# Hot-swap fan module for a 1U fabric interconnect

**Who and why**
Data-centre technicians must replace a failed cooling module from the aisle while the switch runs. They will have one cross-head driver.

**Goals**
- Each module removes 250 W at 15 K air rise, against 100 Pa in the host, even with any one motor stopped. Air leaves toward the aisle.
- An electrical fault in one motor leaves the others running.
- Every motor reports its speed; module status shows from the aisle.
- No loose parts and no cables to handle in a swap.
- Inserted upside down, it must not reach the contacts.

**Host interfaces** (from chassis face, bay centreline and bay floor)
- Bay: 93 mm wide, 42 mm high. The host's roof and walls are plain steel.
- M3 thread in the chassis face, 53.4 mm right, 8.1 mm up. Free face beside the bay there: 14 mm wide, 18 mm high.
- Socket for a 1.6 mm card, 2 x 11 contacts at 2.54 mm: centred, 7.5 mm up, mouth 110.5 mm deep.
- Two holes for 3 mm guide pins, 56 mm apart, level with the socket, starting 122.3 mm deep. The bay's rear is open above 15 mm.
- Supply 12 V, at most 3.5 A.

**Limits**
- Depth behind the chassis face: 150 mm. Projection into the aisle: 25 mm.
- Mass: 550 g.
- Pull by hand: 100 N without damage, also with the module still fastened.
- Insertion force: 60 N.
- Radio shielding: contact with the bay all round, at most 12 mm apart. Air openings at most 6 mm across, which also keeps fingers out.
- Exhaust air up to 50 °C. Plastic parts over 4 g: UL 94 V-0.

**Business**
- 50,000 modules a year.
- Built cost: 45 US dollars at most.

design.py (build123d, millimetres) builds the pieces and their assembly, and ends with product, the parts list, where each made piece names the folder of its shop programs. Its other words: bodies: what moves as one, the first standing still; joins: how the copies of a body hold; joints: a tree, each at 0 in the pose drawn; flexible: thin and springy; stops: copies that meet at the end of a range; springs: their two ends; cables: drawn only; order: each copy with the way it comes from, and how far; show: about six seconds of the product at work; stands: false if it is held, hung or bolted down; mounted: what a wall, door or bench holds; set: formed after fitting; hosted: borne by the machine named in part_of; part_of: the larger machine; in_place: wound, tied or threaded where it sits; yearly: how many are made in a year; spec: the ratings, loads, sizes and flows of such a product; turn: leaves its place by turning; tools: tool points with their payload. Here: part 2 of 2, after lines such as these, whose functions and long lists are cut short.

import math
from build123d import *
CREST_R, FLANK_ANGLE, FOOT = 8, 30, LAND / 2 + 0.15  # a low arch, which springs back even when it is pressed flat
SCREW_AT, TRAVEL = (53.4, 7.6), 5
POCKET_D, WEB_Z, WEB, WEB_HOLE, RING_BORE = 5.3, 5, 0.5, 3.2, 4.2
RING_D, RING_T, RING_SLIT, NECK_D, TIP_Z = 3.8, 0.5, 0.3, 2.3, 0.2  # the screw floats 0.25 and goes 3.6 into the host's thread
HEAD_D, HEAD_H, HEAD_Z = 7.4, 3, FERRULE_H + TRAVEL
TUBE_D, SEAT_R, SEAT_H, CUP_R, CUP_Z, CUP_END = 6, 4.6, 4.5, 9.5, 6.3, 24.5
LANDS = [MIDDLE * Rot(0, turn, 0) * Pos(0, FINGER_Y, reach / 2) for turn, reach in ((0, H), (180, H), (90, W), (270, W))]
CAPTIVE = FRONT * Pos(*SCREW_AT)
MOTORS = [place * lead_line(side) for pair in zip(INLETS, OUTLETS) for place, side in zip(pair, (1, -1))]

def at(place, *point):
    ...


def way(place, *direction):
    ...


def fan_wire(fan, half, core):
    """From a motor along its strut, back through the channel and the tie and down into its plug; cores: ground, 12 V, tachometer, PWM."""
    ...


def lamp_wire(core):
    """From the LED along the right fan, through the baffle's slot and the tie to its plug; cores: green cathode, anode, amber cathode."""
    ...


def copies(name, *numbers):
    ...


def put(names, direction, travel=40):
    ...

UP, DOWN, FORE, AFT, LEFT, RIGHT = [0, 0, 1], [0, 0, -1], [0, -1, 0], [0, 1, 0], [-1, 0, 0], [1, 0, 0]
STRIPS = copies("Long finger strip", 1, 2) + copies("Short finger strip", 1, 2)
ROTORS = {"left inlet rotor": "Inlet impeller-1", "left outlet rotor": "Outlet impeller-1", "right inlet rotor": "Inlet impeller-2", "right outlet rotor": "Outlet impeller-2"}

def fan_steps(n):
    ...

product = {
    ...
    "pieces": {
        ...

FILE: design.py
        "Guide pin": {"bought": "self-clinching pilot pin 3 x 16, tapered point, steel", "material": "steel", "finish": "zinc steel"},
        "Balancing putty": {"bought": "filled epoxy balancing putty", "material": "epoxy", "finish": "#30343a plastic", "grams": 0.03},
        "Cable tie": {"bought": "miniature nylon cable tie, 2.5 wide, tail cut off", "material": "nylon", "finish": "white plastic", "grams": 0.1},
        "Lamp holder": {"bought": "snap-in panel clip for a 5 mm LED", "material": "nylon V0", "finish": "black plastic", "flexible": True},
        "Status LED": {"bought": "LED 5 mm, green and amber, common anode, 2 V 10 mA, with sleeved leads", "material": "epoxy", "finish": "#6a6f6a plastic", "grams": 0.3},

        "Lead tape": {"bought": "polyester tape 10.5 wide", "material": "PET", "finish": "white plastic", "flexible": True},
        "Motor connector": {"bought": "wire-to-board header and crimp plug, 2 mm, 8 ways, 2 A", "material": "nylon V0", "finish": "white plastic", "grams": 0.9},
        "Lamp connector": {"bought": "wire-to-board header and crimp plug, 2 mm, 3 ways, 2 A", "material": "nylon V0", "finish": "white plastic", "grams": 0.4},
        "Electronic fuse": {"bought": "electronic fuse 12 V, adjustable limit set to 1.2 A, latching off, 3 x 3 mm package", "material": "epoxy", "finish": "black plastic", "grams": 0.03},
    },
    "bodies": {"frame": ["Tray-1"], "captive screw": ["Captive screw-1"], **{name: [wheel, f"Motor rotor-{m}", f"Balancing putty-{m}"] for m, (name, wheel) in enumerate(ROTORS.items(), 1)}},
    "joins": [
        ["Front plate-1", "Grille box-1", "weld"],  # spot welds, three a side, in a jig pinned through the lamp and handle holes
        ["Overlay-1", "Front plate-1", "glue"], ["Ferrule-1", "Front plate-1", "stake"],
        ["Lamp holder-1", "Grille box-1", "snap"], ["Status LED-1", "Lamp holder-1", "snap"],
        *[[strip, "Grille box-1", "snap"] for strip in STRIPS],
        *[join for m, wheel in enumerate(ROTORS.values(), 1) for join in ([wheel, f"Motor rotor-{m}", "press"], [f"Balancing putty-{m}", wheel, "glue"])],
        *[[post, "Tray-1", "stake"] for post in copies("Standoff", 1, 2, 3)], *[[pin, "Tray-1", "press"] for pin in copies("Guide pin", 1, 2)],
        *[join for n in (1, 2) for join in (
            [f"Inlet housing-{n}", f"Outlet housing-{n}", "snap"], [f"Fan motor-{2 * n - 1}", f"Inlet housing-{n}", "glue"], [f"Fan motor-{2 * n}", f"Outlet housing-{n}", "glue"],
            [f"Lead tape-{n}", f"Inlet housing-{n}", "glue"], [f"Fan label-{n}", f"Inlet housing-{n}", "glue"],
            ["Baffle-1", f"Inlet housing-{n}", "glue"], [f"Motor connector-{n}", "Board-1", "solder"])],
        *[[fuse, "Board-1", "solder"] for fuse in copies("Electronic fuse", 1, 2, 3, 4)],
        ["Lamp connector-1", "Board-1", "solder"], ["Wall label-1", "Tray-1", "glue"], ["Strap label-1", "Front strap-1", "glue"]],
    "joints": [
        {"name": "captive screw", "type": "turn-slide", "on": "frame", "moves": "captive screw", "at": at(CAPTIVE, 0, 0, 0), "axis": AFT, "range": [0, TRAVEL]},
        *[{"name": name, "type": "hinge", "on": "frame", "moves": name, "at": at(motor, 0, 0, CUP_Z), "axis": way(motor, 0, 0, 1)} for name, motor in zip(ROTORS, MOTORS)]],
    "stops": [{"joint": "captive screw.slide", "at": 0, "between": ["Captive screw-1", "Retaining washer-1"]},
              {"joint": "captive screw.slide", "at": TRAVEL, "between": ["Captive screw-1", "Ferrule-1"]}],
    "springs": [{"copy": "Screw spring-1", "from": ["frame", at(CAPTIVE, 0, 0, WEB_Z + WEB)], "to": ["captive screw", at(CAPTIVE, 0, 0, HEAD_Z)]}],
    "cables": [*[fan_wire(fan, half, core) for fan in (0, 1) for half in (0, 1) for core in range(4)], *map(lamp_wire, range(3))],
    "order": [
        {"put": ["Tray-1"]}, put(copies("Guide pin", 1, 2), FORE, 18), put(copies("Standoff", 1, 2, 3), UP, 15),
        {"group": "fans", "steps": [fan_steps(1), fan_steps(2), {"put": ["Baffle-1"]}, put("@fan 1", FORE, 15), put("@fan 2", FORE, 15)]},
        put("@fans", UP, 50), put(copies("Fan screw", 1, 2, 3, 4), FORE, 65),
        {"group": "board", "steps": [{"put": ["Board-1"]}, put([*copies("Electronic fuse", 1, 2, 3, 4), *copies("Motor connector", 1, 2), "Lamp connector-1"], UP, 15)]},
        put("@board", UP), put(copies("Board screw", 1, 2, 3), UP),
        {"group": "faceplate", "steps": [
            {"put": ["Grille box-1"]}, put("Front plate-1", FORE, 15), put("Ferrule-1", FORE, 15), put("Overlay-1", FORE, 20),
            put("Screw spring-1", FORE, 15), put("Captive screw-1", FORE, 20), put("Retaining washer-1", AFT, 15),
            put("Handle-1", FORE, 15), put(copies("Handle screw", 1, 2), AFT), put("Lamp holder-1", FORE, 15), put("Status LED-1", AFT),
            *[{**put(strip, way(land, 0, 0, 1), 15), "turn": {"at": at(land, 0, FOOT, -0.3), "axis": way(land, 1, 0, 0), "angle": -25}}  # rear hooks first
              for strip, land in zip(STRIPS, LANDS)]]},
        put("@faceplate", FORE), put(copies("Flush screw", 1, 3), LEFT, 15), put(copies("Flush screw", 2, 4), RIGHT, 15), put(copies("Flush screw", 7, 8), DOWN, 15),
        {"put": copies("Cable tie", 1, 2), "in_place": "tied"}, put("Front strap-1", UP, 15), put(copies("Flush screw", 9, 10), UP, 15),
        put("Rear strap-1", UP, 20), put("Flush screw-5", LEFT, 15), put("Flush screw-6", RIGHT, 15),
        put("Strap label-1", UP, 15), put("Wall label-1", RIGHT, 15)],
    "show": [
        {"move": {"captive screw.slide": TRAVEL, "captive screw.turn": 360 * (TRAVEL - TIP_Z) / 0.5}, "seconds": 1.5}, {"light": True, "seconds": 0.5},
        {"move": {name: 1440 if "inlet" in name else 1110 for name in ROTORS}, "seconds": 4, "steady": True}],
    "spec": {"volts": 12, "watts": 34, "grams": 476,
             "mates": [["Outlet housing-1", "fan 40"], ["Captive screw-1", "M3"]],
             "swap": {"pull": FORE, "grip": "Handle-1", "tools": True, "undo": ["Captive screw-1"]},
             "air": {"in": AFT, "watts": 250, "rise": 15},
             "loads": [{"on": "Handle-1", "newtons": 100, "way": FORE}]},
}
